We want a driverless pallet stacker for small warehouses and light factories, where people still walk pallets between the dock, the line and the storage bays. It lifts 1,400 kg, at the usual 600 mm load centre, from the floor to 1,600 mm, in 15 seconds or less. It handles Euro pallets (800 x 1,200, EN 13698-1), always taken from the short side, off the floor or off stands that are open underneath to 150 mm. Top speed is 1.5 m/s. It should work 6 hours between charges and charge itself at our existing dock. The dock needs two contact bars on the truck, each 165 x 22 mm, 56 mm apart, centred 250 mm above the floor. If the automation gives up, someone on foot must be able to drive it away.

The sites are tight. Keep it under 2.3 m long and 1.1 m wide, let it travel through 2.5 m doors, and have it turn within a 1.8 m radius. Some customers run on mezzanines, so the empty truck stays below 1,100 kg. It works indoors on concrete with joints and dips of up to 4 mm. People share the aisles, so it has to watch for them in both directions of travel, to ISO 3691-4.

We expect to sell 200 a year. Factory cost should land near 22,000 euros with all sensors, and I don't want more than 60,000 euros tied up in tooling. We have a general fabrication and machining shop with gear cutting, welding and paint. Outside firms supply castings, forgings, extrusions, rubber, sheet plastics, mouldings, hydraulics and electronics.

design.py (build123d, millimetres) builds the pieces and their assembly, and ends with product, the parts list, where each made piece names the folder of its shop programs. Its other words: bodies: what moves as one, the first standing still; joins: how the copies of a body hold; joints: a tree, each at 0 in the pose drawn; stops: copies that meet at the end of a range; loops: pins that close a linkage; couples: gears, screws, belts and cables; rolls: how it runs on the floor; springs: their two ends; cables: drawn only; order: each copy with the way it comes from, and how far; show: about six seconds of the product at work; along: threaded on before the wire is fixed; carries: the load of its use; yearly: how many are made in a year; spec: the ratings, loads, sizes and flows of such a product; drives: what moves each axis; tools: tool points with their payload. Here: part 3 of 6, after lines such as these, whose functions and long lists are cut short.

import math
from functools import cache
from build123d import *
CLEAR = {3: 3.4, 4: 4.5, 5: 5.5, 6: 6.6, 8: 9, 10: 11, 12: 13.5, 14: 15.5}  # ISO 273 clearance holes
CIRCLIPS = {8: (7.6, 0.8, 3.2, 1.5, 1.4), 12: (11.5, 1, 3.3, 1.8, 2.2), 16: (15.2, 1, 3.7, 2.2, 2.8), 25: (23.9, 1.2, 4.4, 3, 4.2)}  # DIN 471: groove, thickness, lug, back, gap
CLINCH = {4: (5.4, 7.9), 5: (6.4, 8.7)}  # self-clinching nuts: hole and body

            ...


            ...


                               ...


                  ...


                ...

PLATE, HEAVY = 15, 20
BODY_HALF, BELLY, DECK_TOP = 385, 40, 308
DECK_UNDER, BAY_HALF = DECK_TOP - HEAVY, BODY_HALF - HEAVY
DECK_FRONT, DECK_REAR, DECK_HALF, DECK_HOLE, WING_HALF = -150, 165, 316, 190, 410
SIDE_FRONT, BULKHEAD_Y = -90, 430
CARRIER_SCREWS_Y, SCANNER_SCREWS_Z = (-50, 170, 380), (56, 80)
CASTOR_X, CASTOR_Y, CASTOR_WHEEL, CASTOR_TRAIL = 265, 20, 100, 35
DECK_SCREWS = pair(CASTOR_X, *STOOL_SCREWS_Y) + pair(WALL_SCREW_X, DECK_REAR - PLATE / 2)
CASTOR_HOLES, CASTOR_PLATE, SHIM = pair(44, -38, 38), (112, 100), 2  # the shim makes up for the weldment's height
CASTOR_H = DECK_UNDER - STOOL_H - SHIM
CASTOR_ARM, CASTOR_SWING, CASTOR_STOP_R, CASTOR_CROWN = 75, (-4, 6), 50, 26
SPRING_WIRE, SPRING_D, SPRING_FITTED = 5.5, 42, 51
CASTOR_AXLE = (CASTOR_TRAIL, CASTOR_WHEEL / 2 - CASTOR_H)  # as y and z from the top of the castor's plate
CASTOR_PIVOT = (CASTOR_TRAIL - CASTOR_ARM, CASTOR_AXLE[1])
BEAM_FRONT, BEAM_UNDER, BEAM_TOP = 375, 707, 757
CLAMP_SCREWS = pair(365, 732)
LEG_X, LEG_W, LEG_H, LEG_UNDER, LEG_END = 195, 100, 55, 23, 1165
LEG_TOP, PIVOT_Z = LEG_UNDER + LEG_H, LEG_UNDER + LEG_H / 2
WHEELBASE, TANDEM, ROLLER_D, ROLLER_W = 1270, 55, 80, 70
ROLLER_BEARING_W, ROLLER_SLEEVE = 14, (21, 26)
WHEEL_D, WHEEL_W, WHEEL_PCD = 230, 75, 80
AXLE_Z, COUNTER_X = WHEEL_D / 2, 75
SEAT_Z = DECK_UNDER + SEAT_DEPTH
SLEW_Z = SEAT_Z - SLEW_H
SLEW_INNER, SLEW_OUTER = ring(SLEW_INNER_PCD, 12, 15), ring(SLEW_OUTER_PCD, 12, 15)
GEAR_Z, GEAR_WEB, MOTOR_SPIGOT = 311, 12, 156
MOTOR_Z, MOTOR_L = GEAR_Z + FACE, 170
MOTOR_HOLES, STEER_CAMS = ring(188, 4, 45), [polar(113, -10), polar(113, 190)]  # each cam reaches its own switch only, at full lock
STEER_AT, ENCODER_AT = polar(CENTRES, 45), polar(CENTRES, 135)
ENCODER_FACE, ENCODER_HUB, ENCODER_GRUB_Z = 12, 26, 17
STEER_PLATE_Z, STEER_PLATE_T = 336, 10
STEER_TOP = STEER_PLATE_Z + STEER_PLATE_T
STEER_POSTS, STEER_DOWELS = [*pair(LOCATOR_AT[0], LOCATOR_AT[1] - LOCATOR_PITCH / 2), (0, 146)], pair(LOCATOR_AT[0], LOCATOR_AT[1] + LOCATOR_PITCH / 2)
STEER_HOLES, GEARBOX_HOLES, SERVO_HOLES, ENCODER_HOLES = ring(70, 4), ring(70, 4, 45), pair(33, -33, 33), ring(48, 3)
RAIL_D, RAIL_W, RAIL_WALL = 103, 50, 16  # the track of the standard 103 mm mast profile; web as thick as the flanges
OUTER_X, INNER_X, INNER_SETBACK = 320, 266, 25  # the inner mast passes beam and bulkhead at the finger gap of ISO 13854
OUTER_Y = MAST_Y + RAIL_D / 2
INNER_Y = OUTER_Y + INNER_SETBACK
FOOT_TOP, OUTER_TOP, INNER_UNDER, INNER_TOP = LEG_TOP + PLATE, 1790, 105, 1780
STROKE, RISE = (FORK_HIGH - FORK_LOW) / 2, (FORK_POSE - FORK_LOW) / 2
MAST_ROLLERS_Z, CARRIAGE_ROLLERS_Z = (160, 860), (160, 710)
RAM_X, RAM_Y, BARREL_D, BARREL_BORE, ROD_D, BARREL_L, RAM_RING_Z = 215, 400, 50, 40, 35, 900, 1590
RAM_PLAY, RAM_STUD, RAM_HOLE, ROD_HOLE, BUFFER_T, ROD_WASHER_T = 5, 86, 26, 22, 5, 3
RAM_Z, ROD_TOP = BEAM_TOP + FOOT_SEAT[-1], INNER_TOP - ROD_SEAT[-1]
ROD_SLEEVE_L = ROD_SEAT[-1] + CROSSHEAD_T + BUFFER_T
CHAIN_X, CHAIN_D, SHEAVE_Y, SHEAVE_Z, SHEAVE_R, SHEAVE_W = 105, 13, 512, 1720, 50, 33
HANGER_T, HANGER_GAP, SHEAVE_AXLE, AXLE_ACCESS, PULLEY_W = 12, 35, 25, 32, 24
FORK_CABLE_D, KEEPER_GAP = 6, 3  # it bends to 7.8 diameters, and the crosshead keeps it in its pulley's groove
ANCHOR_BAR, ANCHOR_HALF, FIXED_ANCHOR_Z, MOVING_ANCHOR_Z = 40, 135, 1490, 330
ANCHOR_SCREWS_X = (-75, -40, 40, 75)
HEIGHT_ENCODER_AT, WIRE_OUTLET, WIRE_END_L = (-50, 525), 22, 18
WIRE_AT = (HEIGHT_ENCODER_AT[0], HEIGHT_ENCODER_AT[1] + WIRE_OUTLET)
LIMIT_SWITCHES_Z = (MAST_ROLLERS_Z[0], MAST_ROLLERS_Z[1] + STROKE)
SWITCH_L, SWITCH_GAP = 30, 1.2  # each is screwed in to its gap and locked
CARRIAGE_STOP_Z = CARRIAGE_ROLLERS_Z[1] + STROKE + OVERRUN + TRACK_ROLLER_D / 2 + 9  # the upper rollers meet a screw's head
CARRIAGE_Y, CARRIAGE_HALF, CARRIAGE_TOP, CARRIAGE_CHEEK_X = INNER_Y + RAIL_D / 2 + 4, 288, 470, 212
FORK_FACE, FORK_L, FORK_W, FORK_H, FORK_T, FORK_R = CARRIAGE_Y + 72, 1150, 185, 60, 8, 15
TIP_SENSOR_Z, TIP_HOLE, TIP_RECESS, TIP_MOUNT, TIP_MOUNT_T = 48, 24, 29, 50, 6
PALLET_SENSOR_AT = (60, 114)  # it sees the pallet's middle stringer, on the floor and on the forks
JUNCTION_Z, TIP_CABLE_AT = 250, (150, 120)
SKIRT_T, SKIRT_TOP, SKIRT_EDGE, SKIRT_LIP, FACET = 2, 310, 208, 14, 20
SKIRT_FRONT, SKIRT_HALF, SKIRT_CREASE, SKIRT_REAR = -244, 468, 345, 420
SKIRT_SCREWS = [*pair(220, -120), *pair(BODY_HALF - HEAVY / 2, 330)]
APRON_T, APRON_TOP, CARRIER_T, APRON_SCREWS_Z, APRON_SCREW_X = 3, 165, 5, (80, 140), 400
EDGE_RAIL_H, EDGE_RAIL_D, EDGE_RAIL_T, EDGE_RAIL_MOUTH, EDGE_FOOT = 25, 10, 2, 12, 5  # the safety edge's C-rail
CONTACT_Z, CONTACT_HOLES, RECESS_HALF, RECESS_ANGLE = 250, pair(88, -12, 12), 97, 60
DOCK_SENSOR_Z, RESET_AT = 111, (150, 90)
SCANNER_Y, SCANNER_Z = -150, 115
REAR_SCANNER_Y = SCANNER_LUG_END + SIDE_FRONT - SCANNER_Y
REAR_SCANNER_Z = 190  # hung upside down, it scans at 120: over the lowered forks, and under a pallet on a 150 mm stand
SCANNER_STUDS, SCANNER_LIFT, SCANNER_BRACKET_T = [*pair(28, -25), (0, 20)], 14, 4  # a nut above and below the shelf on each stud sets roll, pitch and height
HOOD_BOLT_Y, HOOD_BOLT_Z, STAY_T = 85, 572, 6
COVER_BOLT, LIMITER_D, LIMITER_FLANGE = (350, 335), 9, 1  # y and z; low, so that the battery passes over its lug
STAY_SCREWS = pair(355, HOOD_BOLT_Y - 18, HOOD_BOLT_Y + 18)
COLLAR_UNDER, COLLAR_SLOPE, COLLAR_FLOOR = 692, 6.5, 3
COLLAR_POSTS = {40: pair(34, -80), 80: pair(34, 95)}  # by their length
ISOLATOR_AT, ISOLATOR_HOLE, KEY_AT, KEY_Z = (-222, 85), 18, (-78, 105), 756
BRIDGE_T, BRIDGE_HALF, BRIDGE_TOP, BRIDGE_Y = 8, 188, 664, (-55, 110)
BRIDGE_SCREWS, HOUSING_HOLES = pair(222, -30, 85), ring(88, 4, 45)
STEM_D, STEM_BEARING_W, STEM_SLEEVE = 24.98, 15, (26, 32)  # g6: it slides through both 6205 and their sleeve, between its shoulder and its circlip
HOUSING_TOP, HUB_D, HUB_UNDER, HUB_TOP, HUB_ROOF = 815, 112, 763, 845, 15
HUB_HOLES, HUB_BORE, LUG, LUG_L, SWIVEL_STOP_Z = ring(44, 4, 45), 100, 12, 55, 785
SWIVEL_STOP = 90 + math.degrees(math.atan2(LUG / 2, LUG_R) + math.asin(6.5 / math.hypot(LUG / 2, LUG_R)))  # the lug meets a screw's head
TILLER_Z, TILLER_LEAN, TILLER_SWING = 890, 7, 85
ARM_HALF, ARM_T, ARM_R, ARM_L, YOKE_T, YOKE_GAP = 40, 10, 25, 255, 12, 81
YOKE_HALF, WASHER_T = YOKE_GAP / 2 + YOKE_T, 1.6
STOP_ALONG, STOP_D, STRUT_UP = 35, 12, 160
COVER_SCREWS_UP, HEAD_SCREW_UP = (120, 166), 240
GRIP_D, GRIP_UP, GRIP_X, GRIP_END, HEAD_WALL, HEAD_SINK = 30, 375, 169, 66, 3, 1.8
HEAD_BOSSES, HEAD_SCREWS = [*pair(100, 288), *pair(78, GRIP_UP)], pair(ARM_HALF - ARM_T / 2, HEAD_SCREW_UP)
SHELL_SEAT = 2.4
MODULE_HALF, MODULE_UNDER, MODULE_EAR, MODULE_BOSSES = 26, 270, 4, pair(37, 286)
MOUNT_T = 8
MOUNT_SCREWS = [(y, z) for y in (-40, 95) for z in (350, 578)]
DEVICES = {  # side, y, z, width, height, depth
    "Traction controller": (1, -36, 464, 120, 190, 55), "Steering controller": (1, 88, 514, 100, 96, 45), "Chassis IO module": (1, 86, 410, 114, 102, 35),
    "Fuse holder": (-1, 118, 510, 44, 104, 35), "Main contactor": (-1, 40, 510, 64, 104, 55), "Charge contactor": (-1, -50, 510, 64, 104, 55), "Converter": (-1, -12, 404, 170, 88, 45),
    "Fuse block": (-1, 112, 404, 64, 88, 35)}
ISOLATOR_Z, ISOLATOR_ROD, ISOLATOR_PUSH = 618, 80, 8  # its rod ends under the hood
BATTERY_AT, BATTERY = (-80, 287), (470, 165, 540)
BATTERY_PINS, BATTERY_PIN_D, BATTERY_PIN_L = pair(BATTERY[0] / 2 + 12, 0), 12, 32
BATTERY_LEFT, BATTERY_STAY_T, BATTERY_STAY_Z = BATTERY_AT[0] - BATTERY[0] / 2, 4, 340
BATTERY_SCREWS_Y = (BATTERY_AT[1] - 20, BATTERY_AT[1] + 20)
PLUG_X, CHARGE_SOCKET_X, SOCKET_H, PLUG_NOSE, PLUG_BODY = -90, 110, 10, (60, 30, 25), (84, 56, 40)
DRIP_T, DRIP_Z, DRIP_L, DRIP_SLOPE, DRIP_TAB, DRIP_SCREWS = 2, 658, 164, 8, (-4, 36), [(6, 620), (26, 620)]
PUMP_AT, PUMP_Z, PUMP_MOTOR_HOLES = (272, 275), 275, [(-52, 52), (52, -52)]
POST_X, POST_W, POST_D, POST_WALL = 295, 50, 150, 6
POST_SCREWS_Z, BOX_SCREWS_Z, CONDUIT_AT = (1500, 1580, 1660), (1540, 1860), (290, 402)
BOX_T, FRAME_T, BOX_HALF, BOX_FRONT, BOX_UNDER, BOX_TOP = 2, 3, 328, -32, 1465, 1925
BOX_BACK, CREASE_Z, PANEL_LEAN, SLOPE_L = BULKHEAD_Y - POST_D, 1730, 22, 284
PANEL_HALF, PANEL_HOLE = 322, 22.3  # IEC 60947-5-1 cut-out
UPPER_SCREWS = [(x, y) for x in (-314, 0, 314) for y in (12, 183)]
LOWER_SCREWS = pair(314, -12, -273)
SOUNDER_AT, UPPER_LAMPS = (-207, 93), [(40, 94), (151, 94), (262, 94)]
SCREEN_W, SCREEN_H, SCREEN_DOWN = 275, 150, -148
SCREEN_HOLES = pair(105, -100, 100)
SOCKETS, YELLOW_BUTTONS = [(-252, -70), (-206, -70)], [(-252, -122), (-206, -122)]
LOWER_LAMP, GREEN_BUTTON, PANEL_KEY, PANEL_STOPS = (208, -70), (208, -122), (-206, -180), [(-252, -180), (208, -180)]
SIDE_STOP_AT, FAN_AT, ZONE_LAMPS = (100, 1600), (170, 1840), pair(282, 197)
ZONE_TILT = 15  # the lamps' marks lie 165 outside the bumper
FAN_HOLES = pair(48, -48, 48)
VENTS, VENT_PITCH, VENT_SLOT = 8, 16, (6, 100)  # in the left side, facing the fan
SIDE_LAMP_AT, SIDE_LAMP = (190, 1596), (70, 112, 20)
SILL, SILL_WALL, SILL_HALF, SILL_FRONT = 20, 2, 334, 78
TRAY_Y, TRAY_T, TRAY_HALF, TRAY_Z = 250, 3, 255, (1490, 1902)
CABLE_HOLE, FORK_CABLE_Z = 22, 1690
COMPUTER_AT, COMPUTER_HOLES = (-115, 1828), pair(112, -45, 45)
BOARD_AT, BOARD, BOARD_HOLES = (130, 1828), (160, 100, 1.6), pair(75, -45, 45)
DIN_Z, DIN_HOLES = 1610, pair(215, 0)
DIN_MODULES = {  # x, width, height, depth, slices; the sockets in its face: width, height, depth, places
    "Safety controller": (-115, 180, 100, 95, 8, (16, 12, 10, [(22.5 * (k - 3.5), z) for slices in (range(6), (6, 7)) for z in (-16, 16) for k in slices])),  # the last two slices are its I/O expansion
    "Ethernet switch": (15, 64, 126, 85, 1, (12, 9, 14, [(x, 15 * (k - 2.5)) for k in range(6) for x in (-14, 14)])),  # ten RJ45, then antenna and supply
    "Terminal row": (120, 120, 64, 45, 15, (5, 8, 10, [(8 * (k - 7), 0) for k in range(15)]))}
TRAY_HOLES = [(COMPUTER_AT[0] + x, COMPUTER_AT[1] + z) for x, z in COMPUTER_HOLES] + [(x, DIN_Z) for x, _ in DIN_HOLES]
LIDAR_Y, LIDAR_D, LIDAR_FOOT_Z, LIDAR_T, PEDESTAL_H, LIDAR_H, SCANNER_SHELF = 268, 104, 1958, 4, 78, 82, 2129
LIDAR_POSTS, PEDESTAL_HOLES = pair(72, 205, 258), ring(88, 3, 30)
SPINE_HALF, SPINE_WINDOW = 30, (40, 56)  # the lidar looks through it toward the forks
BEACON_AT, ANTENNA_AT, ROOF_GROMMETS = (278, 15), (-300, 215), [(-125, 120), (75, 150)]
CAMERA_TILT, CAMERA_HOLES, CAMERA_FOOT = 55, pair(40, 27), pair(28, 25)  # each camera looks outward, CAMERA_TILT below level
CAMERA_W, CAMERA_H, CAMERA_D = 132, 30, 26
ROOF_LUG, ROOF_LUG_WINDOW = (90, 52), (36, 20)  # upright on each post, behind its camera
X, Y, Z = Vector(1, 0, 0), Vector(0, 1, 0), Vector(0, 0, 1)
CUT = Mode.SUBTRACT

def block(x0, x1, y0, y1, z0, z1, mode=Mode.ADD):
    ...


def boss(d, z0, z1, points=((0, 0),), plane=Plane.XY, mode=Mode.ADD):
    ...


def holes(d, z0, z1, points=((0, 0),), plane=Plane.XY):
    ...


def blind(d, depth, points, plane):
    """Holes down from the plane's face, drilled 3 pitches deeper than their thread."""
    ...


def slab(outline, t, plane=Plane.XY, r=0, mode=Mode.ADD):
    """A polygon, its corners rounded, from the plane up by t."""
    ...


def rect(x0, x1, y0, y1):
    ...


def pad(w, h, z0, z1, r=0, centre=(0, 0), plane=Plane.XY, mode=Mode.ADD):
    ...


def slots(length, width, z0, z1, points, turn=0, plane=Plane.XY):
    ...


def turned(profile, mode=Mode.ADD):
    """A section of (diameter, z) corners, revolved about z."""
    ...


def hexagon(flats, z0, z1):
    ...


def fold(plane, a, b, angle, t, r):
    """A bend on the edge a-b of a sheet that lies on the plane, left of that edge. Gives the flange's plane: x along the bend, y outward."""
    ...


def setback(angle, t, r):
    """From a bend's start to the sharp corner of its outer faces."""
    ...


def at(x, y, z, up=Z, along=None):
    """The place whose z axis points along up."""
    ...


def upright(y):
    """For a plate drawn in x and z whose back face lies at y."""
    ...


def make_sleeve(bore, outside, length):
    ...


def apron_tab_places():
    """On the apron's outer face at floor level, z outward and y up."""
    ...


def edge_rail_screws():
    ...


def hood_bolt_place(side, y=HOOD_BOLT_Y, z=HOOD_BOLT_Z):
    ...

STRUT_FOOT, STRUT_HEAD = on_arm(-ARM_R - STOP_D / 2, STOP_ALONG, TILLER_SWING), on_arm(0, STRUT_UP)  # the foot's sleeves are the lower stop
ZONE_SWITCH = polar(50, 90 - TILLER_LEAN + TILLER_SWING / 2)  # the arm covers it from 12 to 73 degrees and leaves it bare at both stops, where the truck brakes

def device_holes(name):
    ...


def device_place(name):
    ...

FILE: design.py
def make_mounting_plate(side):
    with BuildPart() as plate:
        slab(rect(-102, 146, 340, 588), MOUNT_T, r=6)
        holes(CLEAR[6], 0, MOUNT_T, MOUNT_SCREWS)
        holes(5, 0, MOUNT_T, [(DEVICES[name][1] + x, DEVICES[name][2] + z) for name in DEVICES if DEVICES[name][0] == side for x, z in device_holes(name)])
    return plate.part


def make_controller_plate(): return make_mounting_plate(1)
def make_contactor_plate(): return make_mounting_plate(-1)


TERMINALS = {"Traction controller": [(-35, 55), (35, 55), (-35, 10), (0, 10), (35, 10), (-20, -50), (20, -50)], "Steering controller": [(-30, 14), (0, 14), (30, 14), (-15, -16), (15, -16)],
             "Chassis IO module": [(15 * (k - 3), 18 * (1.5 - row)) for row in range(4) for k in range(7)], "Fuse holder": [(0, 24), (0, -24)],
             "Main contactor": [(-15, 20), (15, 20), (0, -22)], "Charge contactor": [(-15, 20), (15, 20), (0, -22)], "Converter": [(32 * k, 0) for k in range(-2, 3)],
             "Fuse block": [(x, y) for y in (14, -14) for x in (18, 0, -18)]}


def make_device(name, stud_d=14):
    """A case on a flanged base, with its studs and plug sockets on top."""
    *_, width, height, depth = DEVICES[name]
    with BuildPart() as device:
        pad(width, height, 0, 5, 4)
        pad(width - 4, height - 28, 5, depth, 6)
        chamfer(device.edges().group_by(Axis.Z)[-1], 2)
        boss(stud_d, depth, depth + 10, TERMINALS[name])
        holes(CLEAR[5], 0, 5, device_holes(name))
    return device.part


def make_io_module():
    """One keyed M8 socket for each lead."""
    name = "Chassis IO module"
    top = DEVICES[name][-1] + 10
    with BuildPart() as module:
        add(make_device(name, 11))
        holes(8, top - 7, top, TERMINALS[name])
        boss(2, top - 7, top, [(x, y + 4) for x, y in TERMINALS[name]])
    return module.part


def make_isolator():
    with BuildPart() as isolator:
        block(-28, 34, -28, 28, -26, 40)
        block(30, 34, -46, -28, -26, 22)
        boss(14, 28, 38, [(-12, 0), (12, 0)], Plane.XZ.offset(-66))
        holes(10.06, 30, 40)
        holes(14.06, 26 - ISOLATOR_PUSH, 30)
        holes(CLEAR[5], 30, 34, [(-38, -16), (-38, 12)], Plane.YZ)
    return isolator.part


def make_isolator_rod():
    with BuildPart() as rod:
        turned([(0, 26), (14, 26), (14, 30), (10, 30), (10, ISOLATOR_ROD), (8, ISOLATOR_ROD), (8, ISOLATOR_ROD + 12), (0, ISOLATOR_ROD + 12)])
    return rod.part


def make_drip_tray():
    """Under the left dish's slot: it leads what falls through past the contactors, to the hood's wall."""
    t, (y0, y1) = DRIP_T, DRIP_TAB
    tab, half, wide = Plane((-BRIDGE_HALF, 0, 0), -Y, -X), (y1 - y0) / 2, (y1 - y0) / 2 + 12
    with BuildPart() as tray:
        slab(rect(-y1, -y0, DRIP_SCREWS[0][1] - 12, DRIP_Z), t, tab)
        floor = fold(tab, (-y0, DRIP_Z), (-y1, DRIP_Z), 90 + DRIP_SLOPE, t, t)
        slab([(-half, 0), (half, 0), (half, DRIP_L), (-wide, DRIP_L), (-wide, 24), (-half, 12)], t, floor)
        for edge in (((half, 28), (half, DRIP_L)), ((-wide, DRIP_L), (-wide, 28))):
            slab(rect(14 - DRIP_L / 2, DRIP_L / 2 - 14, 0, 10), t, fold(floor, *edge, -90, t, t))
        holes(CLEAR[5], 0, t, [(-y, z) for y, z in DRIP_SCREWS], tab)
    return tray.part


def make_mushroom(d=40):
    with BuildPart() as knob:
        boss(d, 12, 26)
        fillet(knob.edges().group_by(Axis.Z)[-1], 8)
        boss(20, 0, 12)
    return knob.part


def make_isolator_knob():
    with BuildPart() as knob:
        add(Pos(0, 0, 38) * make_mushroom(46))
        boss(14, 0, 38)
        holes(8, 0, 14)
    return knob.part


BATTERY_SIDE_HOLES = [(y - BATTERY_AT[1], BATTERY_STAY_Z - BELLY - HEAVY) for y in BATTERY_SCREWS_Y]


def plug_nose(play=0, x=0):
    """One corner is cut off, which keys it."""
    u, v = PLUG_NOSE[0] / 2 + play, PLUG_NOSE[1] / 2 + play
    return [(x - u, -v), (x + u - 8, -v), (x + u, 8 - v), (x + u, v), (x - u, v)]


def make_battery():
    (width, depth, height), (wide, deep, long), top = BATTERY, PLUG_NOSE, BATTERY[2] + SOCKET_H
    with BuildPart() as battery:
        pad(width, depth, 0, height, 6)
        pad(width + 48, 64, 0, 6, 5)
        holes(BATTERY_PIN_D + 1, 0, 6, BATTERY_PINS)
        holes(8, -width / 2, 16 - width / 2, BATTERY_SIDE_HOLES, Plane.YZ)
        for x in (PLUG_X, CHARGE_SOCKET_X):  # the truck's socket, and one for a hand-held charger's plug
            pad(wide + 16, deep + 16, height, top, 5, (x, 0))
            slab(plug_nose(0.2, x), long + 1, Plane.XY.offset(top - long - 1), mode=CUT)
            block(x - 6, x + 6, 0, deep / 2 + 1.5, top - 16, top - 8, CUT)  # the latch's catch
        slab(rect(-28, 28, height - 6, height + 48), 8, Plane.YZ.offset(-4), 12)  # lifting eye, over the centre of gravity
        holes(30, -4, 4, [(0, height + 22)], Plane.YZ)
    return battery.part


def make_battery_plug():
    """Every lead from the battery ends here. Its body stands on the socket at z = 0."""
    (width, depth, height), (_, deep, long) = PLUG_BODY, PLUG_NOSE
    with BuildPart() as plug:
        pad(width, depth, 0, height, 6)
        slab(plug_nose(), long, Plane.XY.offset(-long))
        slab([(deep / 2, -14), (deep / 2 + 0.8, -8.1), (deep / 2, -8.1)], 10, Plane.YZ.offset(-5))  # latch
        pad(width - 4, 40, -6, 6, 8, (0, height + 14), Plane.XZ)  # handle
        pad(width - 20, 25, -6, 6, 4, (0, height + 13), Plane.XZ, CUT)
    return plug.part


def make_battery_stay():
    """Holds the battery down on its pins, with screws that lie open at the truck's left side."""
    t, foot, (y0, y1) = BATTERY_STAY_T, Plane.XY.offset(SKIRT_TOP), (BATTERY_SCREWS_Y[0] - 14, BATTERY_SCREWS_Y[1] + 14)
    edge = BATTERY_LEFT - 2 * t
    with BuildPart() as stay:
        slab(rect(-BODY_HALF, edge, y0, y1), t, foot)
        slab(rect((y0 - y1) / 2, (y1 - y0) / 2, 0, BATTERY_STAY_Z + 14 - SKIRT_TOP - 2 * t), t, fold(foot, (edge, y0), (edge, y1), 90, t, t))
        holes(CLEAR[8], 0, t, [(HEAVY / 2 - BODY_HALF, y) for y in BATTERY_SCREWS_Y], foot)
        slots(CLEAR[8] + 4, CLEAR[8], BATTERY_LEFT - t, BATTERY_LEFT, [(y, BATTERY_STAY_Z) for y in BATTERY_SCREWS_Y], 90, Plane.YZ)
    return stay.part


def make_pump_block():
    reach = BAY_HALF - PUMP_AT[0]
    with BuildPart() as manifold:
        block(-62, reach, -62, 62, -28, 28)
        boss(34, 62, 100, [(-30, 0)], Plane.XZ)  # lowering valve's coil
        boss(20, -80, -62, pair(30, 0), Plane.XZ)  # G1/4 pressure ports
        turned([(0, -50), (112, -50), (115.2, -46), (114, -46), (114, -28), (0, -28)])  # the tank's spigot, with a barb
        boss(50, -90, -50)  # gear pump
        boss(14, -180, -90)
        block(40, 64, 62, 93, 10, 28)
        boss(24, 28, 52, [(52, 80)])  # filler breather
        holes(10, reach - 22, reach, pair(35, 0), Plane.YZ)
        holes(8, 10, 28, PUMP_MOTOR_HOLES)
    return manifold.part


def make_pump_tank():
    with BuildPart() as tank:
        turned([(0, -205), (150, -205), (165, -195), (165, -54), (120, -44), (120, -28), (114, -28), (114, -46), (117, -46), (159, -56), (159, -193), (148, -202), (0, -202)])
    return tank.part


def make_tank_clamp():
    with BuildPart() as band:
        boss(122, -41, -30)
        block(-14, 14, 58, 72, -41, -30)
        holes(120, -41, -30)
    return band.part


def make_pump_motor():
    with BuildPart() as motor:
        pad(124, 124, 28, 38, 8)
        turned([(0, 38), (118, 38), (118, 44), (124, 44), (124, 214), (116, 236), (0, 236)])
        holes(CLEAR[8], 28, 38, PUMP_MOTOR_HOLES)
        boss(46, 130, 200, [(0, 75)])  # start contactor
        boss(14, 200, 212, pair(10, 82))
        boss(14, 236, 248, [(0, -30)])
    return motor.part


# ---------------------------------------------------------------- gantry and control box

UPPER = at(0, BOX_FRONT, CREASE_Z, -Y)  # the frame's face, at its crease
LOWER = UPPER * Rot(PANEL_LEAN, 0, 0)
POST_Y, POST_Z = BULKHEAD_Y - POST_D / 2, (BOX_UNDER + POST_WALL, BOX_TOP - POST_WALL)


def make_gantry_post():
    front, back = Plane.XZ.offset(POST_D / 2 - POST_WALL), Plane.XZ.offset(-POST_D / 2)
    with BuildPart() as post:
        pad(POST_W, POST_D, *POST_Z, POST_WALL + 2)
        pad(POST_W - 2 * POST_WALL, POST_D - 2 * POST_WALL, *POST_Z, 2, mode=CUT)
        holes(CLEAR[10], 0, POST_WALL, [(0, z) for z in POST_SCREWS_Z], back)
        holes(CABLE_HOLE, 0, POST_WALL, [(0, z) for z in POST_SCREWS_Z], front)  # for the key, then for the cables
        holes(6, 0, POST_WALL, [(0, z) for z in BOX_SCREWS_Z], front)
    return post.part


def make_post_foot():
    with BuildPart() as foot:
        pad(POST_W, POST_D, 0, POST_WALL, POST_WALL + 2)
        holes(25, 0, POST_WALL, [(POST_X - CONDUIT_AT[0], CONDUIT_AT[1] - POST_Y)])
    return foot.part


def make_post_cap():
    with BuildPart() as cap:
        pad(POST_W, POST_D, 0, POST_WALL, POST_WALL + 2)
        holes(5, 0, POST_WALL, [(0, x) for x, _ in CAMERA_FOOT])
    return cap.part


def make_conduit():
    length, ribs = BOX_UNDER - BEAM_TOP, 52
    step = (length - 84) / ribs
    wave = [(d, 42 + step * (k + f)) for k in range(ribs) for d, f in ((29, 0), (33, 0.3), (33, 0.7))]
    with BuildPart() as conduit:
        turned([(21, -16), (24, -16), (24.8, -14), (24.8, 0), (38, 0), (38, 42), *wave, (29, length - 42), (38, length - 42), (38, length), (24.8, length), (24.8, length + 8), (21, length + 8)])
    return conduit.part


def make_box_shell():
    """Back, roof and floor in one."""
    t, back, half = BOX_T, Plane.XZ.offset(-BOX_BACK), BOX_HALF - BOX_T
    low, high = BOX_UNDER + 2 * t, BOX_TOP - 2 * t
    with BuildPart() as shell:
        slab(rect(-half, half, low, high), t, back)
        slab(rect(-half, half, 0, BOX_BACK - 2 * t - BOX_FRONT - FRAME_T), t, fold(back, (half, high), (-half, high), 90, t, t))
        slab(rect(-half, half, 0, BOX_BACK - 2 * t - BOX_FRONT - SLOPE_L * sin(PANEL_LEAN) - 1), t, fold(back, (-half, low), (half, low), 90, t, t))
        holes(CLEAR[6], 0, t, pair(POST_X, *BOX_SCREWS_Z), back)
        holes(CABLE_HOLE, 0, t, pair(POST_X, POST_SCREWS_Z[1]) + [(0, FORK_CABLE_Z)], back)
        roof = Plane.XY.offset(BOX_TOP - t)
        holes(PANEL_HOLE, 0, t, [BEACON_AT, ANTENNA_AT], roof)
        holes(CABLE_HOLE, 0, t, ROOF_GROMMETS, roof)
        holes(PANEL_HOLE, BOX_UNDER, BOX_UNDER + t, ZONE_LAMPS)
        holes(CLINCH[5][0], 0, t, LIDAR_POSTS + [(x, BOX_FRONT + y) for x, y in CAMERA_FOOT], roof)
    return shell.part


def make_sill(length):
    with BuildPart() as sill:
        pad(SILL, SILL, 0, length, SILL_WALL + 1)
        pad(SILL - 2 * SILL_WALL, SILL - 2 * SILL_WALL, 0, length, 1, mode=CUT)
    return sill.part


def make_front_sill(): return make_sill(2 * SILL_HALF)
def make_side_sill(): return make_sill(BOX_BACK - SILL_FRONT - SILL)


def make_box_side(fan):
    with BuildPart() as side:
        slab([(BOX_FRONT, BOX_TOP), (BOX_FRONT, CREASE_Z), (BOX_FRONT + (CREASE_Z - BOX_UNDER) * tan(PANEL_LEAN), BOX_UNDER), (BOX_BACK, BOX_UNDER), (BOX_BACK, BOX_TOP)], BOX_T, r=4)
        holes(PANEL_HOLE, 0, BOX_T, [SIDE_STOP_AT, SIDE_LAMP_AT])
        if fan:
            pad(81, 81, 0, BOX_T, 3, FAN_AT, mode=CUT)
            holes(CLINCH[4][0], 0, BOX_T, [(FAN_AT[0] + x, FAN_AT[1] + y) for x, y in FAN_HOLES])
        else:
            slots(*VENT_SLOT[::-1], 0, BOX_T, [(FAN_AT[0] + VENT_PITCH * (k - (VENTS - 1) / 2), FAN_AT[1]) for k in range(VENTS)], 90)
    return side.part


def make_box_side_left(): return make_box_side(False)
def make_box_side_right(): return make_box_side(True)


def make_box_frame():
    t, half, face = FRAME_T, BOX_HALF - BOX_T, Plane.XY.offset(-FRAME_T)
    start, height = setback(PANEL_LEAN, t, t), BOX_TOP - CREASE_Z
    slope = Plane(Rot(PANEL_LEAN, 0, 0)).offset(-t)
    with BuildPart() as frame:
        slab(rect(-half, half, start, height), t, face)
        slab(rect(-half, half, 0, SLOPE_L - start), t, fold(face, (-half, start), (half, start), -PANEL_LEAN, t, t))
        slab(rect(-305, 305, 21, height - 20), t, face, 6, CUT)
        slab(rect(-305, 305, 20 - SLOPE_L, -21), t, slope, 6, CUT)
        holes(CLINCH[4][0], 0, t, UPPER_SCREWS, face)
        holes(CLINCH[4][0], 0, t, LOWER_SCREWS, slope)
    return frame.part


def make_upper_panel():
    with BuildPart() as panel:
        slab(rect(-PANEL_HALF, PANEL_HALF, 4, BOX_TOP - CREASE_Z - 4), BOX_T, r=2)
        holes(CLEAR[4], 0, BOX_T, UPPER_SCREWS)
        holes(PANEL_HOLE, 0, BOX_T, [SOUNDER_AT, *UPPER_LAMPS])
    return panel.part


def make_lower_panel():
    with BuildPart() as panel:
        slab(rect(-PANEL_HALF, PANEL_HALF, 3 - SLOPE_L, -4), BOX_T, r=2)
        pad(SCREEN_W, SCREEN_H, 0, BOX_T, 2, (0, SCREEN_DOWN), mode=CUT)
        holes(CLEAR[4], 0, BOX_T, LOWER_SCREWS + [(x, SCREEN_DOWN + y) for x, y in SCREEN_HOLES])
        holes(PANEL_HOLE, 0, BOX_T, [*SOCKETS, *YELLOW_BUTTONS, LOWER_LAMP, GREEN_BUTTON, PANEL_KEY, *PANEL_STOPS])
    return panel.part


def make_gear_tray():
    t, face, (low, high) = TRAY_T, Plane.XZ.offset(-TRAY_Y - TRAY_T), TRAY_Z
    edge, half = TRAY_HALF - 2 * t, (high - low) / 2
    with BuildPart() as tray:
        slab(rect(-edge, edge, low, high), t, face)
        for side in (1, -1):
            slab(rect(-half, half, 0, BOX_BACK - BOX_T - TRAY_Y - 2 * t), t, fold(face, *[(side * edge, low), (side * edge, high)][::side], -90, t, t))
        holes(CLINCH[5][0], 0, t, TRAY_HOLES, face)
        holes(4.2, 0, t, [(BOARD_AT[0] + x, BOARD_AT[1] + z) for x, z in BOARD_HOLES], face)  # clinch standoffs
        holes(CABLE_HOLE, 0, t, [(0, FORK_CABLE_Z)], face)
    return tray.part


def make_distribution_board():
    with BuildPart() as board:
        pad(*BOARD[:2], 0, BOARD[2])
        holes(3.2, 0, BOARD[2], BOARD_HOLES)
    return board.part


def make_computer():
    with BuildPart() as computer:
        pad(240, 110, 0, 3, 4)
        pad(204, 130, 0, 50, 4)
        with Locations((0, 0, 56)), GridLocations(14, 0, 14, 1):
            Box(3, 126, 12)
        holes(CLEAR[5], 0, 3, COMPUTER_HOLES)
    return computer.part


def make_din_rail():
    """EN 60715 top hat, 35 x 7.5."""
    with BuildPart() as hat:
        slab(both([(13.5, 0), (13.5, 6.5), (17.5, 6.5), (17.5, 7.5), (12.5, 7.5), (12.5, 1)]), 460, Plane.YZ.offset(-230))
        holes(CLEAR[5], 0, 1, DIN_HOLES)
    return hat.part


def make_din_module(name):
    _, width, height, depth, slices, (wide, high, deep, sockets) = DIN_MODULES[name]
    with BuildPart() as module:
        slab(both([(height / 2, 3), (height / 2, depth * 0.7), (height / 2 - 16, depth * 0.7), (height / 2 - 16, depth)]), width, Plane.YZ.offset(-width / 2))
        block(-width / 2, width / 2, -17.5, 17.5, 0, 7.5, CUT)
        for k in range(1, slices):
            block(width * (k / slices - 0.5) - 0.4, width * (k / slices - 0.5) + 0.4, -height, height, depth - 2, depth, CUT)
        for x, y in sockets:
            block(x - wide / 2, x + wide / 2, y - high / 2, y + high / 2, depth - deep, depth, CUT)
            block(x - wide / 4, x + wide / 4, y, y + high / 2 + 2.5, depth - deep, depth, CUT)  # the plug's latch keys it
    return module.part


def make_screen():
    with BuildPart() as screen:
        pad(305, 216, -12, 0, 6)
        pad(240, 150, -36, -12, 6)
        holes(4, -9, 0, SCREEN_HOLES)
    return screen.part


def make_screen_glass():
    with BuildPart() as glass:
        pad(SCREEN_W - 1, SCREEN_H - 1, 0, BOX_T, 2)
    return glass.part


def barrel():
    """What every 22 mm panel device has behind its seat."""
    boss(22, -16, 0)
    boss(20, -42, -16)


def make_control_body():
    with BuildPart() as body:
        barrel()
        slab(rect(-14, 14, 0, 27), 1.5, r=2)  # legend holder
        turned([(0, 0), (29.5, 0), (29.5, 7), (27, 9), (0, 9)])
    return body.part


def make_cap(height, edge):
    with BuildPart() as cap:
        boss(24, 9, 9 + height)
        fillet(cap.edges().group_by(Axis.Z)[-1], edge)
    return cap.part


def make_panel_socket():
    with BuildPart() as socket:
        barrel()
        boss(28, 0, 12)
        chamfer(socket.edges().group_by(Axis.Z)[-1], 2)
        block(-4, 4, 0, 21, 0, 7)  # the dust cap's hinge
    return socket.part


def make_switch_key():
    with BuildPart() as key:
        boss(20, 9, 13)
        slab([(-5, 13), (5, 13), (12, 22), (12, 38), (-12, 38), (-12, 22)], 3, Plane.YZ.offset(-1.5), 2)
        holes(5, -2, 2, [(0, 32)], Plane.YZ)
    return key.part


def make_key_switch():
    with BuildPart() as body:
        barrel()
        turned([(0, 0), (29.5, 0), (29.5, 7), (27, 9), (0, 9)])
    return body.part


def make_stop_body():
    with BuildPart() as body:
        barrel()
        turned([(0, 0), (56, 0), (56, 2), (34, 4), (30, 10), (0, 10)])
    return body.part


def make_sounder():
    with BuildPart() as sounder:
        barrel()
        pad(72, 72, 0, 22, 4)
        for k in range(-3, 4):
            block(-28, 28, 8 * k - 1.5, 8 * k + 1.5, 20, 22, CUT)
    return sounder.part


def make_zone_lamp():
    """Marks the truck's flank on the floor; its head is locked on its ball joint, tilted toward +x."""
    ball = Pos(0, 0, 14)
    with BuildPart() as head:
        turned([(0, 4), (34, 4), (50, 8), (50, 36), (42, 48), (34, 48), (32, 46), (0, 46)])
    with BuildPart() as lamp:
        barrel()
        boss(34, 0, 8)
        with Locations(ball):
            Sphere(12)
        add(ball * Rot(0, ZONE_TILT, 0) * head.part)
    return lamp.part


def make_side_lamp():
    """Flashes on the side that the truck turns to."""
    with BuildPart() as lamp:
        pad(*SIDE_LAMP[:2], 0, SIDE_LAMP[2], 6)
        fillet(lamp.edges().group_by(Axis.Z)[-1], 4)
        boss(22, -16, 0)
    return lamp.part


def make_beacon_base():
    with BuildPart() as base:
        boss(22, -16, 0)
        boss(70, 0, 27)
    return base.part


def make_beacon_dome():
    with BuildPart() as dome:
        boss(74, 27, 78)
        fillet(dome.edges().group_by(Axis.Z)[-1], 7)
        holes(66, 27, 73)
    return dome.part


def make_antenna():
    with BuildPart() as antenna:
        turned([(0, -16), (22, -16), (22, 0), (28, 0), (26, 12), (12, 20), (8, 42), (0, 42)])
    return antenna.part


def make_grommet(wall, hole=CABLE_HOLE, bore=15):
    with BuildPart() as grommet:
        turned([(bore, -wall - 2), (hole + 1, -wall - 2), (hole + 3, -wall), (hole + 0.08, -wall), (hole + 0.08, 0), (hole + 5, 0), (hole + 3, 3), (bore, 3)])
    return grommet.part


def make_filter_fan():
    with BuildPart() as fan:
        pad(110, 110, 0, 5, 5)
        pad(80, 80, -30, 0, 3)
        holes(74, -30, 2)
        for k in range(-4, 5):
            block(-38, 38, 9 * k - 2, 9 * k + 2, 1, 5, CUT)
        boss(32, -26, 2)
        holes(CLEAR[4], 0, 5, FAN_HOLES)
    return fan.part


def make_lidar_bracket():
    """Foot, spine and the top scanner's shelf, about the lidar's axis."""
    t, spine, half = LIDAR_T, LIDAR_D / 2 + 6, SPINE_HALF
    rise = SCANNER_SHELF - LIDAR_FOOT_Z - 3 * t
    with BuildPart() as bracket:
        slab(both([(84, -75), (84, 4), (half, spine - 12), (half, spine)]), t)
        back = fold(Plane.XY, (half, spine), (-half, spine), 90, t, t)
        slab(rect(-half, half, 0, rise), t, back)
        pad(*SPINE_WINDOW, 0, t, 5, (0, PEDESTAL_H + 45 - t), back, CUT)
        slab(both([(half, 0), (half, 12), (50, 24), (50, spine + 50)]), t, fold(back, (half, rise), (-half, rise), 90, t, t))
        holes(CLEAR[5], 0, t, [(x, y - LIDAR_Y) for x, y in LIDAR_POSTS] + PEDESTAL_HOLES)
        holes(CLEAR[4], SCANNER_SHELF - LIDAR_FOOT_Z, SCANNER_SHELF - LIDAR_FOOT_Z + t, pair(42, -42, 24))
    return bracket.part


def make_lidar_pedestal():
    grooves = [(d, z + dz) for z in (20, 38, 56) for d, dz in ((LIDAR_D, 0), (LIDAR_D - 6, 0), (LIDAR_D - 6, 5), (LIDAR_D, 5))]
    with BuildPart() as pedestal:
        turned([(72, 0), (LIDAR_D - 2, 0), (LIDAR_D, 1), *grooves, (LIDAR_D, PEDESTAL_H - 1), (LIDAR_D - 2, PEDESTAL_H), (CLEAR[6], PEDESTAL_H), (CLEAR[6], PEDESTAL_H - 8), (72, PEDESTAL_H - 8)])
        blind(5, 11, [(x, -y) for x, y in PEDESTAL_HOLES], Plane((0, 0, 0), X, -Z))
    return pedestal.part


def make_lidar():
    with BuildPart() as lidar:
        turned([(6, 0), (LIDAR_D, 0), (LIDAR_D, 24), (80, 24), (80, 66), (LIDAR_D, 66), (LIDAR_D, LIDAR_H - 4), (LIDAR_D - 8, LIDAR_H), (0, LIDAR_H), (0, 12), (6, 12)])
        boss(13, 50, 70, [(0, 12)], Plane.YZ)
    return lidar.part


def make_top_scanner():
    with BuildPart() as scanner:
        pad(100, 84, 0, 5, 5, (0, -9))
        turned([(0, 5), (76, 5), (76, 30), (96, 32), (96, 38), (60, 40), (58, 76), (50, 82), (0, 82)])
        holes(4, 0, 5, pair(42, -42, 24))
    return scanner.part


CAMERA_OVERHANG, CAMERA_T = 20, 3


def camera_leaf():
    """The underside of the bracket's sloped leaf: y runs outward and down."""
    with BuildPart():
        leaf = fold(Plane.XY, (-50, -CAMERA_OVERHANG), (50, -CAMERA_OVERHANG), -CAMERA_TILT, CAMERA_T, CAMERA_T)
    return leaf.location


def make_camera_bracket():
    """The edge that it stands on lies at y = 0."""
    t = CAMERA_T
    with BuildPart() as bracket:
        slab(rect(-50, 50, -CAMERA_OVERHANG, 40), t)
        leaf = fold(Plane.XY, (-50, -CAMERA_OVERHANG), (50, -CAMERA_OVERHANG), -CAMERA_TILT, t, t)
        slab(rect(-50, 50, 0, 40), t, leaf)
        holes(CLEAR[4], 0, t, CAMERA_HOLES, leaf)
        holes(CLEAR[5], 0, t, CAMERA_FOOT)
    return bracket.part


def make_roof_lug():
    """It lies on a side camera's bracket, under the same screws."""
    t, half, rise = CAMERA_T, ROOF_LUG[0] / 2, ROOF_LUG[1] - 2 * CAMERA_T
    with BuildPart() as lug:
        slab(rect(-half, half, 2 * t, 40), t)
        wall = fold(Plane.XY, (-half, 2 * t), (half, 2 * t), 90, t, t)
        slab(both([(half, 0), (half, rise - 8), (half - 8, rise)]), t, wall)
        pad(*ROOF_LUG_WINDOW, 0, t, 6, (0, rise / 2), wall, CUT)
        holes(CLEAR[5], 0, t, CAMERA_FOOT)
    return lug.part


def make_camera():
    """It looks along z, and hangs by its upper face."""
    with BuildPart() as camera:
        pad(CAMERA_W, CAMERA_H, 0, CAMERA_D, 14)
        holes(12, CAMERA_D - 1, CAMERA_D, [(-46, 0), (-14, 0), (46, 0)])
        holes(4, -CAMERA_H / 2, 8 - CAMERA_H / 2, [(x, CAMERA_D / 2) for x, _ in CAMERA_HOLES], Plane.XZ)
    return camera.part


# ---------------------------------------------------------------- standard parts

HEADS = {"ISO4762": {3: (5.5, 3), 4: (7, 4), 5: (8.5, 5), 6: (10, 6), 8: (13, 8), 10: (16, 10), 12: (18, 12)},
         "ISO7380": {3: (5.7, 1.65), 4: (7.6, 2.2), 5: (9.5, 2.75), 6: (10.5, 3.3), 8: (14, 4.4), 10: (17.5, 5.5)},
         "TAPPING": {3.5: (7, 2.6)}}


def make_set_screw(d, length):
    with BuildPart() as screw:
        turned([(0, -length), (d * 0.76, -length), (d, d * 0.12 - length), (d, 0), (0, 0)])
        slab(ring(d * 0.58, 6), d * 0.7, Plane.XY.offset(-d * 0.7), mode=CUT)
    return screw.part


@cache
def make_screw(standard, d, length):
    if standard == "ISO4026":
        return make_set_screw(d, length)
    across, high = HEADS[standard][d]
    crown = [(across, high - d / 10), (across - d / 5, high)] if standard == "ISO4762" else [(across, high * 0.15), (across * 0.9, high * 0.45), (across * 0.7, high * 0.8), (across * 0.5, high)]
    with BuildPart() as screw:
        turned([(0, -length), (d * 0.8, -length), (d, d / 10 - length), (d, 0), (across, 0), *crown, (0, high)])
        slab(ring(d * (0.9 if standard == "ISO4762" else 0.7), 6), high * 0.6, Plane.XY.offset(high * 0.4), mode=CUT)
    return screw.part


def make_spring_pin(d, length):
    with BuildPart() as pin:
        half = [(0.85 * d, length / 2), (d, length / 2 - d / 4)]
        turned([(0.6 * d, length / 2), *half, *[(dia, -z) for dia, z in reversed(half)], (0.6 * d, -length / 2)])
    return pin.part


def make_dowel(d, length):
    with BuildPart() as dowel:
        boss(d, 0, length)
        chamfer(dowel.edges().filter_by(GeomType.CIRCLE), d / 10)
    return dowel.part


def make_nut(d, flats, high):
    with BuildPart() as nut:
        hexagon(flats, 0, high)
        holes(d, 0, high)
    return nut.part


def make_limiter(bore, d, length, flange):
    """Takes a screw's load past a plastic wall."""
    with BuildPart() as limiter:
        turned([(bore, 0), (d, 0), (d, length), (flange, length), (flange, length + LIMITER_FLANGE), (bore, length + LIMITER_FLANGE)])
    return limiter.part


def make_gland():
    with BuildPart() as gland:
        turned([(0, -8), (12, -8), (12, 5.5), (16.7, 5.5), (16.7, 16), (12, 22), (0, 22)])
        hexagon(15, 0, 3.5)
        holes(FORK_CABLE_D + 0.4, -8, 22)
    return gland.part


def make_standoff(length):
    with BuildPart() as standoff:
        hexagon(7, 0, length)
        boss(4, -8, 0)
        holes(4, length - 10, length)
    return standoff.part


def make_clinch_nut(d):
    shank, body = CLINCH[d]
    with BuildPart() as nut:
        turned([(d, -0.9), (shank, -0.9), (shank, 0), (body, 0), (body, 2), (d, 2)])
    return nut.part


def make_circlip(shaft):
    """DIN 471, sprung into its groove."""
    groove, thick, lug, back, gap = CIRCLIPS[shaft]
    eye = min(2, 0.45 * lug)
    inner, across = groove / 2, gap / 2 + eye
    with BuildPart() as clip:
        with BuildSketch() as flat:
            with Locations((0, 0.2 * back)):
                Circle(inner + 0.8 * back)
            with Locations(*pair(across, -0.6 * inner)):
                Rectangle(2 * eye, inner + lug, align=(Align.CENTER, Align.MAX))
            Circle(inner + lug, mode=Mode.INTERSECT)
            Circle(inner, mode=CUT)
            Rectangle(gap, inner + 2 * lug, align=(Align.CENTER, Align.MAX), mode=CUT)
            fillet(flat.vertices(), 0.15 * back)
            with Locations(*pair(across, -math.sqrt((inner + lug - eye) ** 2 - across ** 2))):
                Circle(eye / 2, mode=CUT)
        extrude(amount=thick)
    return clip.part


def make_proximity_switch(length):
    """M8 x 1, its sensing face at z = 0."""
    with BuildPart() as switch:
        boss(8, 0, length)
    return switch.part


# ---------------------------------------------------------------- places

SIDES = (-1, 1)
MAST, CARRIAGE = Pos(0, 0, RISE), Pos(0, 0, 2 * RISE)
AXLE, MOTOR = at(0, 0, AXLE_Z, X), Pos(0, 0, MOTOR_Z)
STEERER, ENCODER = Pos(*STEER_AT, STEER_TOP) * Rot(0, 0, 45), Pos(*ENCODER_AT, STEER_TOP) * Rot(0, 0, 135)

CASTORS = [Pos(side * CASTOR_X, CASTOR_Y, CASTOR_H) for side in SIDES]
CASTOR_AXLES, CASTOR_PIVOTS = ([castor * at(0, *point, X) for castor in CASTORS] for point in (CASTOR_AXLE, CASTOR_PIVOT))
CASTOR_SPRINGS = [castor * Pos(0, CASTOR_TRAIL, -CASTOR_CROWN - SPRING_FITTED) for castor in CASTORS]
PIVOTS = [at(side * LEG_X, WHEELBASE, PIVOT_Z, X) for side in SIDES]
LOAD_ROLLERS = [at(side * LEG_X, WHEELBASE + dy, ROLLER_D / 2, X) for side in SIDES for dy in (-TANDEM, TANDEM)]
STUBS = [MAST * at(side * INNER_X, OUTER_Y, z, X * side) for side in SIDES for z in MAST_ROLLERS_Z] \
    + [CARRIAGE * at(side * CARRIAGE_CHEEK_X, INNER_Y, z, X * side) for side in SIDES for z in CARRIAGE_ROLLERS_Z]
SHEAVE_LINE = MAST * at(0, SHEAVE_Y, SHEAVE_Z, X)
ANCHORS = [Pos(side * CHAIN_X, SHEAVE_Y - SHEAVE_R, FIXED_ANCHOR_Z) for side in SIDES] + [CARRIAGE * Pos(side * CHAIN_X, SHEAVE_Y + SHEAVE_R, MOVING_ANCHOR_Z) for side in SIDES]
TENSIONER, WIRE_END = Pos(0, SHEAVE_Y - SHEAVE_R, FIXED_ANCHOR_Z), CARRIAGE * at(*WIRE_AT, MOVING_ANCHOR_Z, -Z)
RAM_FEET, ROD_SEATS = [Pos(x, y, BEAM_TOP) for x, y in pair(RAM_X, RAM_Y)], [MAST * at(x, y, INNER_TOP, -Z) for x, y in pair(RAM_X, RAM_Y)]
BATTERY_PLUG = Pos(BATTERY_AT[0] + PLUG_X, BATTERY_AT[1], BELLY + HEAVY + BATTERY[2] + SOCKET_H)
TIP_SEAT = FORK_FACE + FORK_L - TIP_RECESS
PHOTOCELLS = [(CARRIAGE * at(side * LEG_X, TIP_SEAT, TIP_SENSOR_Z, Y), TIP_MOUNT_T) for side in SIDES] \
    + [(CARRIAGE * at(PALLET_SENSOR_AT[0], CARRIAGE_Y + PLATE, PALLET_SENSOR_AT[1], Y), PLATE)]
JUNCTION = CARRIAGE * at(0, CARRIAGE_Y, JUNCTION_Z, -Y)
PIVOT, ARM = at(0, 0, TILLER_Z, X), Pos(0, 0, TILLER_Z) * Rot(-TILLER_LEAN, 0, 0)
STEER_SWITCH_Z = MOTOR_Z + HEADS["ISO7380"][6][1] + SWITCH_GAP
MAST_SWITCHES = [at(-OUTER_X, OUTER_Y, z, -X) for z in LIMIT_SWITCHES_Z]
TILLER_SWITCH = PIVOT * Pos(*ZONE_SWITCH, -ARM_HALF - SWITCH_GAP) * Rot(180, 0, 0)
SENSOR_HUB = Pos(0, 0, BRIDGE_TOP - BRIDGE_T - 24)
HEAD_FRONT, HEAD_BACK = ARM * upright(0), ARM * Rot(0, 0, 180) * upright(0)
STRUT = PIVOT * Pos(*STRUT_HEAD) * Rot(0, 0, math.degrees(math.atan2(STRUT_FOOT[1] - STRUT_HEAD[1], STRUT_FOOT[0] - STRUT_HEAD[0])))
SCANNERS = [Pos(side * (BODY_HALF - HEAVY / 2), y, z) * Rot(turn, 0, 0) for y, z, turn in ((SCANNER_Y, SCANNER_Z, 0), (REAR_SCANNER_Y, REAR_SCANNER_Z, 180)) for side in SIDES]
CONTACTS, DOCK = at(0, DECK_FRONT - APRON_T, CONTACT_Z, -Y), at(0, SKIRT_FRONT + APRON_T, DOCK_SENSOR_Z, -Y)
TRAY, LIDAR = upright(TRAY_Y), Pos(0, LIDAR_Y, LIDAR_FOOT_Z)
FAN, SCREEN = at(BOX_HALF, *FAN_AT, X), LOWER * Pos(0, SCREEN_DOWN)
CAMERA_BRACKETS = [Pos(side * (POST_X + POST_W / 2), POST_Y, BOX_TOP) * Rot(0, 0, 90 * side) for side in SIDES] + [Pos(0, BOX_FRONT, LIDAR_FOOT_Z)]
CAMERA_LEAVES = [place * camera_leaf() for place in CAMERA_BRACKETS]
CAMERAS = [leaf * at(0, CAMERA_HOLES[0][1] - CAMERA_D / 2, -CAMERA_H / 2, Y, -X) for leaf in CAMERA_LEAVES]
ROOF_POSTS = LIDAR_POSTS + [(x, BOX_FRONT + y) for x, y in CAMERA_FOOT]
FLIP = Rot(180, 0, 0)


def on(place, points, z=0):
    return [place * Pos(x, y, z) for x, y in points]


def under(place, points, z=0):
    return [p * FLIP for p in on(place, points, z)]


LEVEL = Location()
LAMPS = on(UPPER, UPPER_LAMPS, BOX_T) + on(LOWER, [LOWER_LAMP], BOX_T)
BUTTONS = on(LOWER, [*YELLOW_BUTTONS, GREEN_BUTTON], BOX_T)
PANEL_SOCKETS = on(LOWER, SOCKETS, BOX_T) + [at(RESET_AT[0], SKIRT_FRONT, RESET_AT[1], -Y)]
KEYS = [LOWER * Pos(*PANEL_KEY, BOX_T), Pos(*KEY_AT, KEY_Z)]
STOPS = on(LOWER, PANEL_STOPS, BOX_T) + [at(side * BOX_HALF, *SIDE_STOP_AT, X * side) for side in SIDES]
SOUNDER, BEACON, ANTENNA = UPPER * Pos(*SOUNDER_AT, BOX_T), Pos(*BEACON_AT, BOX_TOP), Pos(*ANTENNA_AT, BOX_TOP)
FLOOR_LAMPS = [at(x, y, BOX_UNDER, -Z, X * side) for side, (x, y) in zip(SIDES, ZONE_LAMPS)]
SIDE_LAMPS = [at(side * BOX_HALF, *SIDE_LAMP_AT, X * side) for side in SIDES]
PANEL_DEVICES = {  # copy: its seat, and the thickness that its ring nut clamps
    **{f"{name}-{k}": (place, BOX_T) for name, places in (("Lamp body", LAMPS), ("Button body", BUTTONS), ("Panel socket", PANEL_SOCKETS), ("Key switch", KEYS), ("Stop body", STOPS),
                                                          ("Sounder", [SOUNDER]), ("Beacon base", [BEACON]), ("Zone lamp", FLOOR_LAMPS), ("Side lamp", SIDE_LAMPS), ("Antenna", [ANTENNA]))
       for k, place in enumerate(places, 1)},
    "Panel socket-3": (PANEL_SOCKETS[2], APRON_T), "Key switch-2": (KEYS[1], 3)}

CAP, BUTTON, GRUB, TAPPING = "ISO4762", "ISO7380", "ISO4026", "TAPPING"
# All screws in steel and aluminium are set with medium thread locker, which the joins leave out
SCREWS = {  # name: standard, diameter, length, the seat of each head
    "Deck screw": (CAP, 8, 30, on(LEVEL, DECK_SCREWS, DECK_TOP)),
    "Castor screw": (CAP, 10, 20, [p for castor in CASTORS for p in under(castor, CASTOR_HOLES, -8)]),
    "Slewing ring screw": (CAP, 8, 30, under(LEVEL, SLEW_OUTER, SLEW_Z + 8.6)),
    "Ring gear screw": (CAP, 8, 50, on(LEVEL, SLEW_INNER, SEAT_Z + GEAR_WEB)),
    "Wheel screw": (CAP, 12, 30, under(AXLE, ring(WHEEL_PCD, 5), -8)),
    "Motor screw": (CAP, 8, 25, on(MOTOR, MOTOR_HOLES, 12)),
    "Steering cam": (BUTTON, 6, 12, on(MOTOR, STEER_CAMS)),
    "Gearbox screw": (BUTTON, 6, 20, under(STEERER, GEARBOX_HOLES, -STEER_PLATE_T)),
    "Servo screw": (CAP, 5, 20, on(STEERER, SERVO_HOLES, 112)),
    "Encoder screw": (BUTTON, 4, 16, under(ENCODER, ENCODER_HOLES, -STEER_PLATE_T)),
    "Pinion screw": (CAP, 6, 16, under(STEERER, [(0, 0)], GEAR_Z - STEER_TOP - 3)),
    "Pinion set screw": (GRUB, 4, 8, [ENCODER * at(12.5, 0, GEAR_Z - STEER_TOP + ENCODER_GRUB_Z, X)]),
    "Steering plate screw": (CAP, 8, 50, on(LEVEL, STEER_POSTS, STEER_TOP)),
    "Rod screw": (CAP, 12, 65, on(MAST, pair(RAM_X, RAM_Y), ROD_TOP + ROD_SLEEVE_L + ROD_WASHER_T)),
    "Carriage stop": (CAP, 12, 16, [MAST * at(side * (INNER_X - RAIL_WALL), INNER_Y, CARRIAGE_STOP_Z, -X * side) for side in SIDES]),
    "Anchor bar screw": (CAP, 12, 35, on(upright(BULKHEAD_Y), [(x, FIXED_ANCHOR_Z + ANCHOR_BAR / 2) for x in ANCHOR_SCREWS_X])),
    "Height encoder screw": (CAP, 6, 16, on(Pos(*HEIGHT_ENCODER_AT, FOOT_TOP), pair(40, 0), 4)),
    "Junction box screw": (CAP, 5, 16, on(JUNCTION, pair(42, 0), 4)),
    "Pump screw": (CAP, 10, 40, on(at(BODY_HALF, PUMP_AT[1], PUMP_Z, X), pair(35, 0))),
    "Pump motor screw": (CAP, 8, 25, on(Pos(*PUMP_AT, PUMP_Z), PUMP_MOTOR_HOLES, 38)),
    "Battery screw": (BUTTON, 8, 16, [Pos(HEAVY / 2 - BODY_HALF, y, SKIRT_TOP + BATTERY_STAY_T) for y in BATTERY_SCREWS_Y] + [at(BATTERY_LEFT - BATTERY_STAY_T, y, BATTERY_STAY_Z, -X) for y in BATTERY_SCREWS_Y]),
    "Bridge screw": (CAP, 10, 20, on(LEVEL, BRIDGE_SCREWS, DECK_TOP + BRIDGE_T)),
    "Housing screw": (CAP, 8, 20, on(LEVEL, HOUSING_HOLES, BRIDGE_TOP + 10)),
    "Swivel stop": (CAP, 8, 12, [Rot(0, 0, side * SWIVEL_STOP) * at(0, -35, SWIVEL_STOP_Z, -Y) for side in SIDES]),
    "Tiller sensor screw": (CAP, 4, 10, under(LEVEL, pair(40, 0), BRIDGE_TOP - BRIDGE_T - 4)),
    "Sensor set screw": (GRUB, 3, 5, [SENSOR_HUB * at(0, -STEM_D / 2 - 5, 4, -Y)]),
    "Hub screw": (CAP, 6, 25, on(LEVEL, HUB_HOLES, HUB_TOP)),
    "Arm cover screw": (BUTTON, 5, 10, on(ARM * upright(-ARM_R), pair(ARM_HALF - ARM_T / 2, *COVER_SCREWS_UP), 2)),
    "Head screw": (CAP, 6, 12, on(HEAD_BACK, HEAD_SCREWS, ARM_R + HEAD_WALL + LIMITER_FLANGE)),
    "Shell screw": (TAPPING, 3.5, 9.5, on(HEAD_BACK, HEAD_BOSSES, SHELL_SEAT)),
    "Module screw": (TAPPING, 3.5, 22, on(HEAD_BACK, MODULE_BOSSES, MODULE_EAR + HEAD_WALL)),
    "Mounting plate screw": (CAP, 6, 16, [at(side * (BRIDGE_HALF + MOUNT_T), y, z, X * side) for side in SIDES for y, z in MOUNT_SCREWS]),
    "Device screw": (CAP, 5, 12, [p for name in DEVICES for p in on(device_place(name), device_holes(name), 5)]),
    "Isolator screw": (CAP, 5, 12, [at(-BRIDGE_HALF - 4, ISOLATOR_AT[1] - 38, ISOLATOR_Z + dz, -X) for dz in (-16, 12)]),
    "Drip tray screw": (BUTTON, 5, 10, [at(-BRIDGE_HALF - DRIP_T, y, z, -X) for y, z in DRIP_SCREWS]),
    "Scanner bracket screw": (CAP, 8, 20, [scanner * at(0, SIDE_FRONT - SCANNER_Y - SCANNER_BRACKET_T, z - SCANNER_Z, -Y) for scanner in SCANNERS for z in SCANNER_SCREWS_Z]),
    "Scanner screw": (GRUB, 5, 35, [p for scanner in SCANNERS for p in under(scanner, SCANNER_STUDS, -26)]),  # the levelling studs
    "Carrier screw": (BUTTON, 8, 20, under(LEVEL, pair(BODY_HALF - HEAVY / 2, *CARRIER_SCREWS_Y), BELLY - CARRIER_T)),
    "Apron screw": (BUTTON, 6, 10, [place * Pos(0, z) for place in apron_tab_places() for z in APRON_SCREWS_Z]),
    "Edge rail screw": (BUTTON, 4, 6, [place * Pos(0, 0, EDGE_RAIL_T) for place in edge_rail_screws()]),
    "Dock sensor screw": (BUTTON, 4, 10, on(DOCK, pair(40, 0), APRON_T)),
    "Contact block screw": (CAP, 5, 25, on(CONTACTS, CONTACT_HOLES, 20)),
    "Skirt screw": (BUTTON, 6, 12, on(LEVEL, SKIRT_SCREWS, SKIRT_TOP)),
    "Stay screw": (CAP, 8, 20, on(LEVEL, STAY_SCREWS, SKIRT_TOP + STAY_T)),
    "Hood screw": (BUTTON, 6, 12, [hood_bolt_place(side) * Pos(0, 0, LIMITER_FLANGE) for side in SIDES]),
    "Cover screw": (BUTTON, 6, 12, [hood_bolt_place(side, *COVER_BOLT) * Pos(0, 0, LIMITER_FLANGE) for side in SIDES]),
    "Cover clamp screw": (BUTTON, 8, 16, on(upright(BEAM_FRONT - 5), CLAMP_SCREWS)),
    "Collar screw": (BUTTON, 4, 10, [p for length, points in COLLAR_POSTS.items() for p in on(LEVEL, points, BRIDGE_TOP + length + COLLAR_FLOOR)]),
    "Post screw": (CAP, 10, 20, on(upright(BULKHEAD_Y - POST_WALL), pair(POST_X, *POST_SCREWS_Z))),
    "Box screw": (CAP, 6, 10, on(upright(BOX_BACK - BOX_T), pair(POST_X, *BOX_SCREWS_Z))),
    "Tray screw": (BUTTON, 5, 8, on(TRAY * Pos(*COMPUTER_AT), COMPUTER_HOLES, 3) + on(TRAY * Pos(0, DIN_Z), DIN_HOLES, 1)),
    "Board screw": (BUTTON, 3, 6, on(TRAY * Pos(*BOARD_AT), BOARD_HOLES, 7 + BOARD[2])),
    "Fan screw": (BUTTON, 4, 10, on(FAN, FAN_HOLES, 5)),
    "Screen screw": (BUTTON, 4, 8, on(SCREEN, SCREEN_HOLES, BOX_T)),
    "Panel screw": (BUTTON, 4, 8, on(UPPER, UPPER_SCREWS, BOX_T) + on(LOWER, LOWER_SCREWS, BOX_T)),
    "Top scanner screw": (BUTTON, 4, 8, under(Pos(0, LIDAR_Y), pair(42, -42, 24), SCANNER_SHELF)),
    "Lidar screw": (CAP, 6, 16, under(LIDAR, [(0, 0)], LIDAR_T + PEDESTAL_H - 8)),
    "Pedestal screw": (CAP, 5, 12, under(LIDAR, PEDESTAL_HOLES)),
    "Roof screw": (CAP, 5, 45, on(LEVEL, ROOF_POSTS[:4], LIDAR_FOOT_Z + LIDAR_T) + on(LEVEL, ROOF_POSTS[4:], LIDAR_FOOT_Z + CAMERA_T)),
    "Camera screw": (BUTTON, 4, 8, [p for leaf in CAMERA_LEAVES for p in on(leaf, CAMERA_HOLES, CAMERA_T)]),
    "Camera bracket screw": (BUTTON, 5, 12, [p for bracket in CAMERA_BRACKETS[:2] for p in on(bracket, CAMERA_FOOT, 2 * CAMERA_T)]),
}


def din_place(name):
    return TRAY * Pos(DIN_MODULES[name][0], DIN_Z)


def placed(piece, places):
    return [place * piece for place in places]


def screws(name):
    return placed(make_screw(*SCREWS[name][:3]), SCREWS[name][3])


def along(places, *offsets):
    return [place * Pos(0, 0, z) for place in places for z in offsets]


def ends(place, out):
    return [place * turn * Pos(0, 0, out) for turn in (FLIP, LEVEL)]


def make_foot_sleeve(): return make_sleeve(8.1, STOP_D, YOKE_HALF - 3.3)
def make_head_sleeve(): return make_sleeve(8.1, STOP_D, ARM_HALF - ARM_T - 3.3)


if __name__ == "__main__":
    bearing_seats = along(LOAD_ROLLERS, -ROLLER_W / 2, ROLLER_W / 2 - ROLLER_BEARING_W)
    tiller_seats = along([LEVEL], BRIDGE_TOP, HOUSING_TOP - STEM_BEARING_W)
    sheaves, hanger_out = along([SHEAVE_LINE], -CHAIN_X, CHAIN_X), CHAIN_X + HANGER_GAP / 2 + HANGER_T
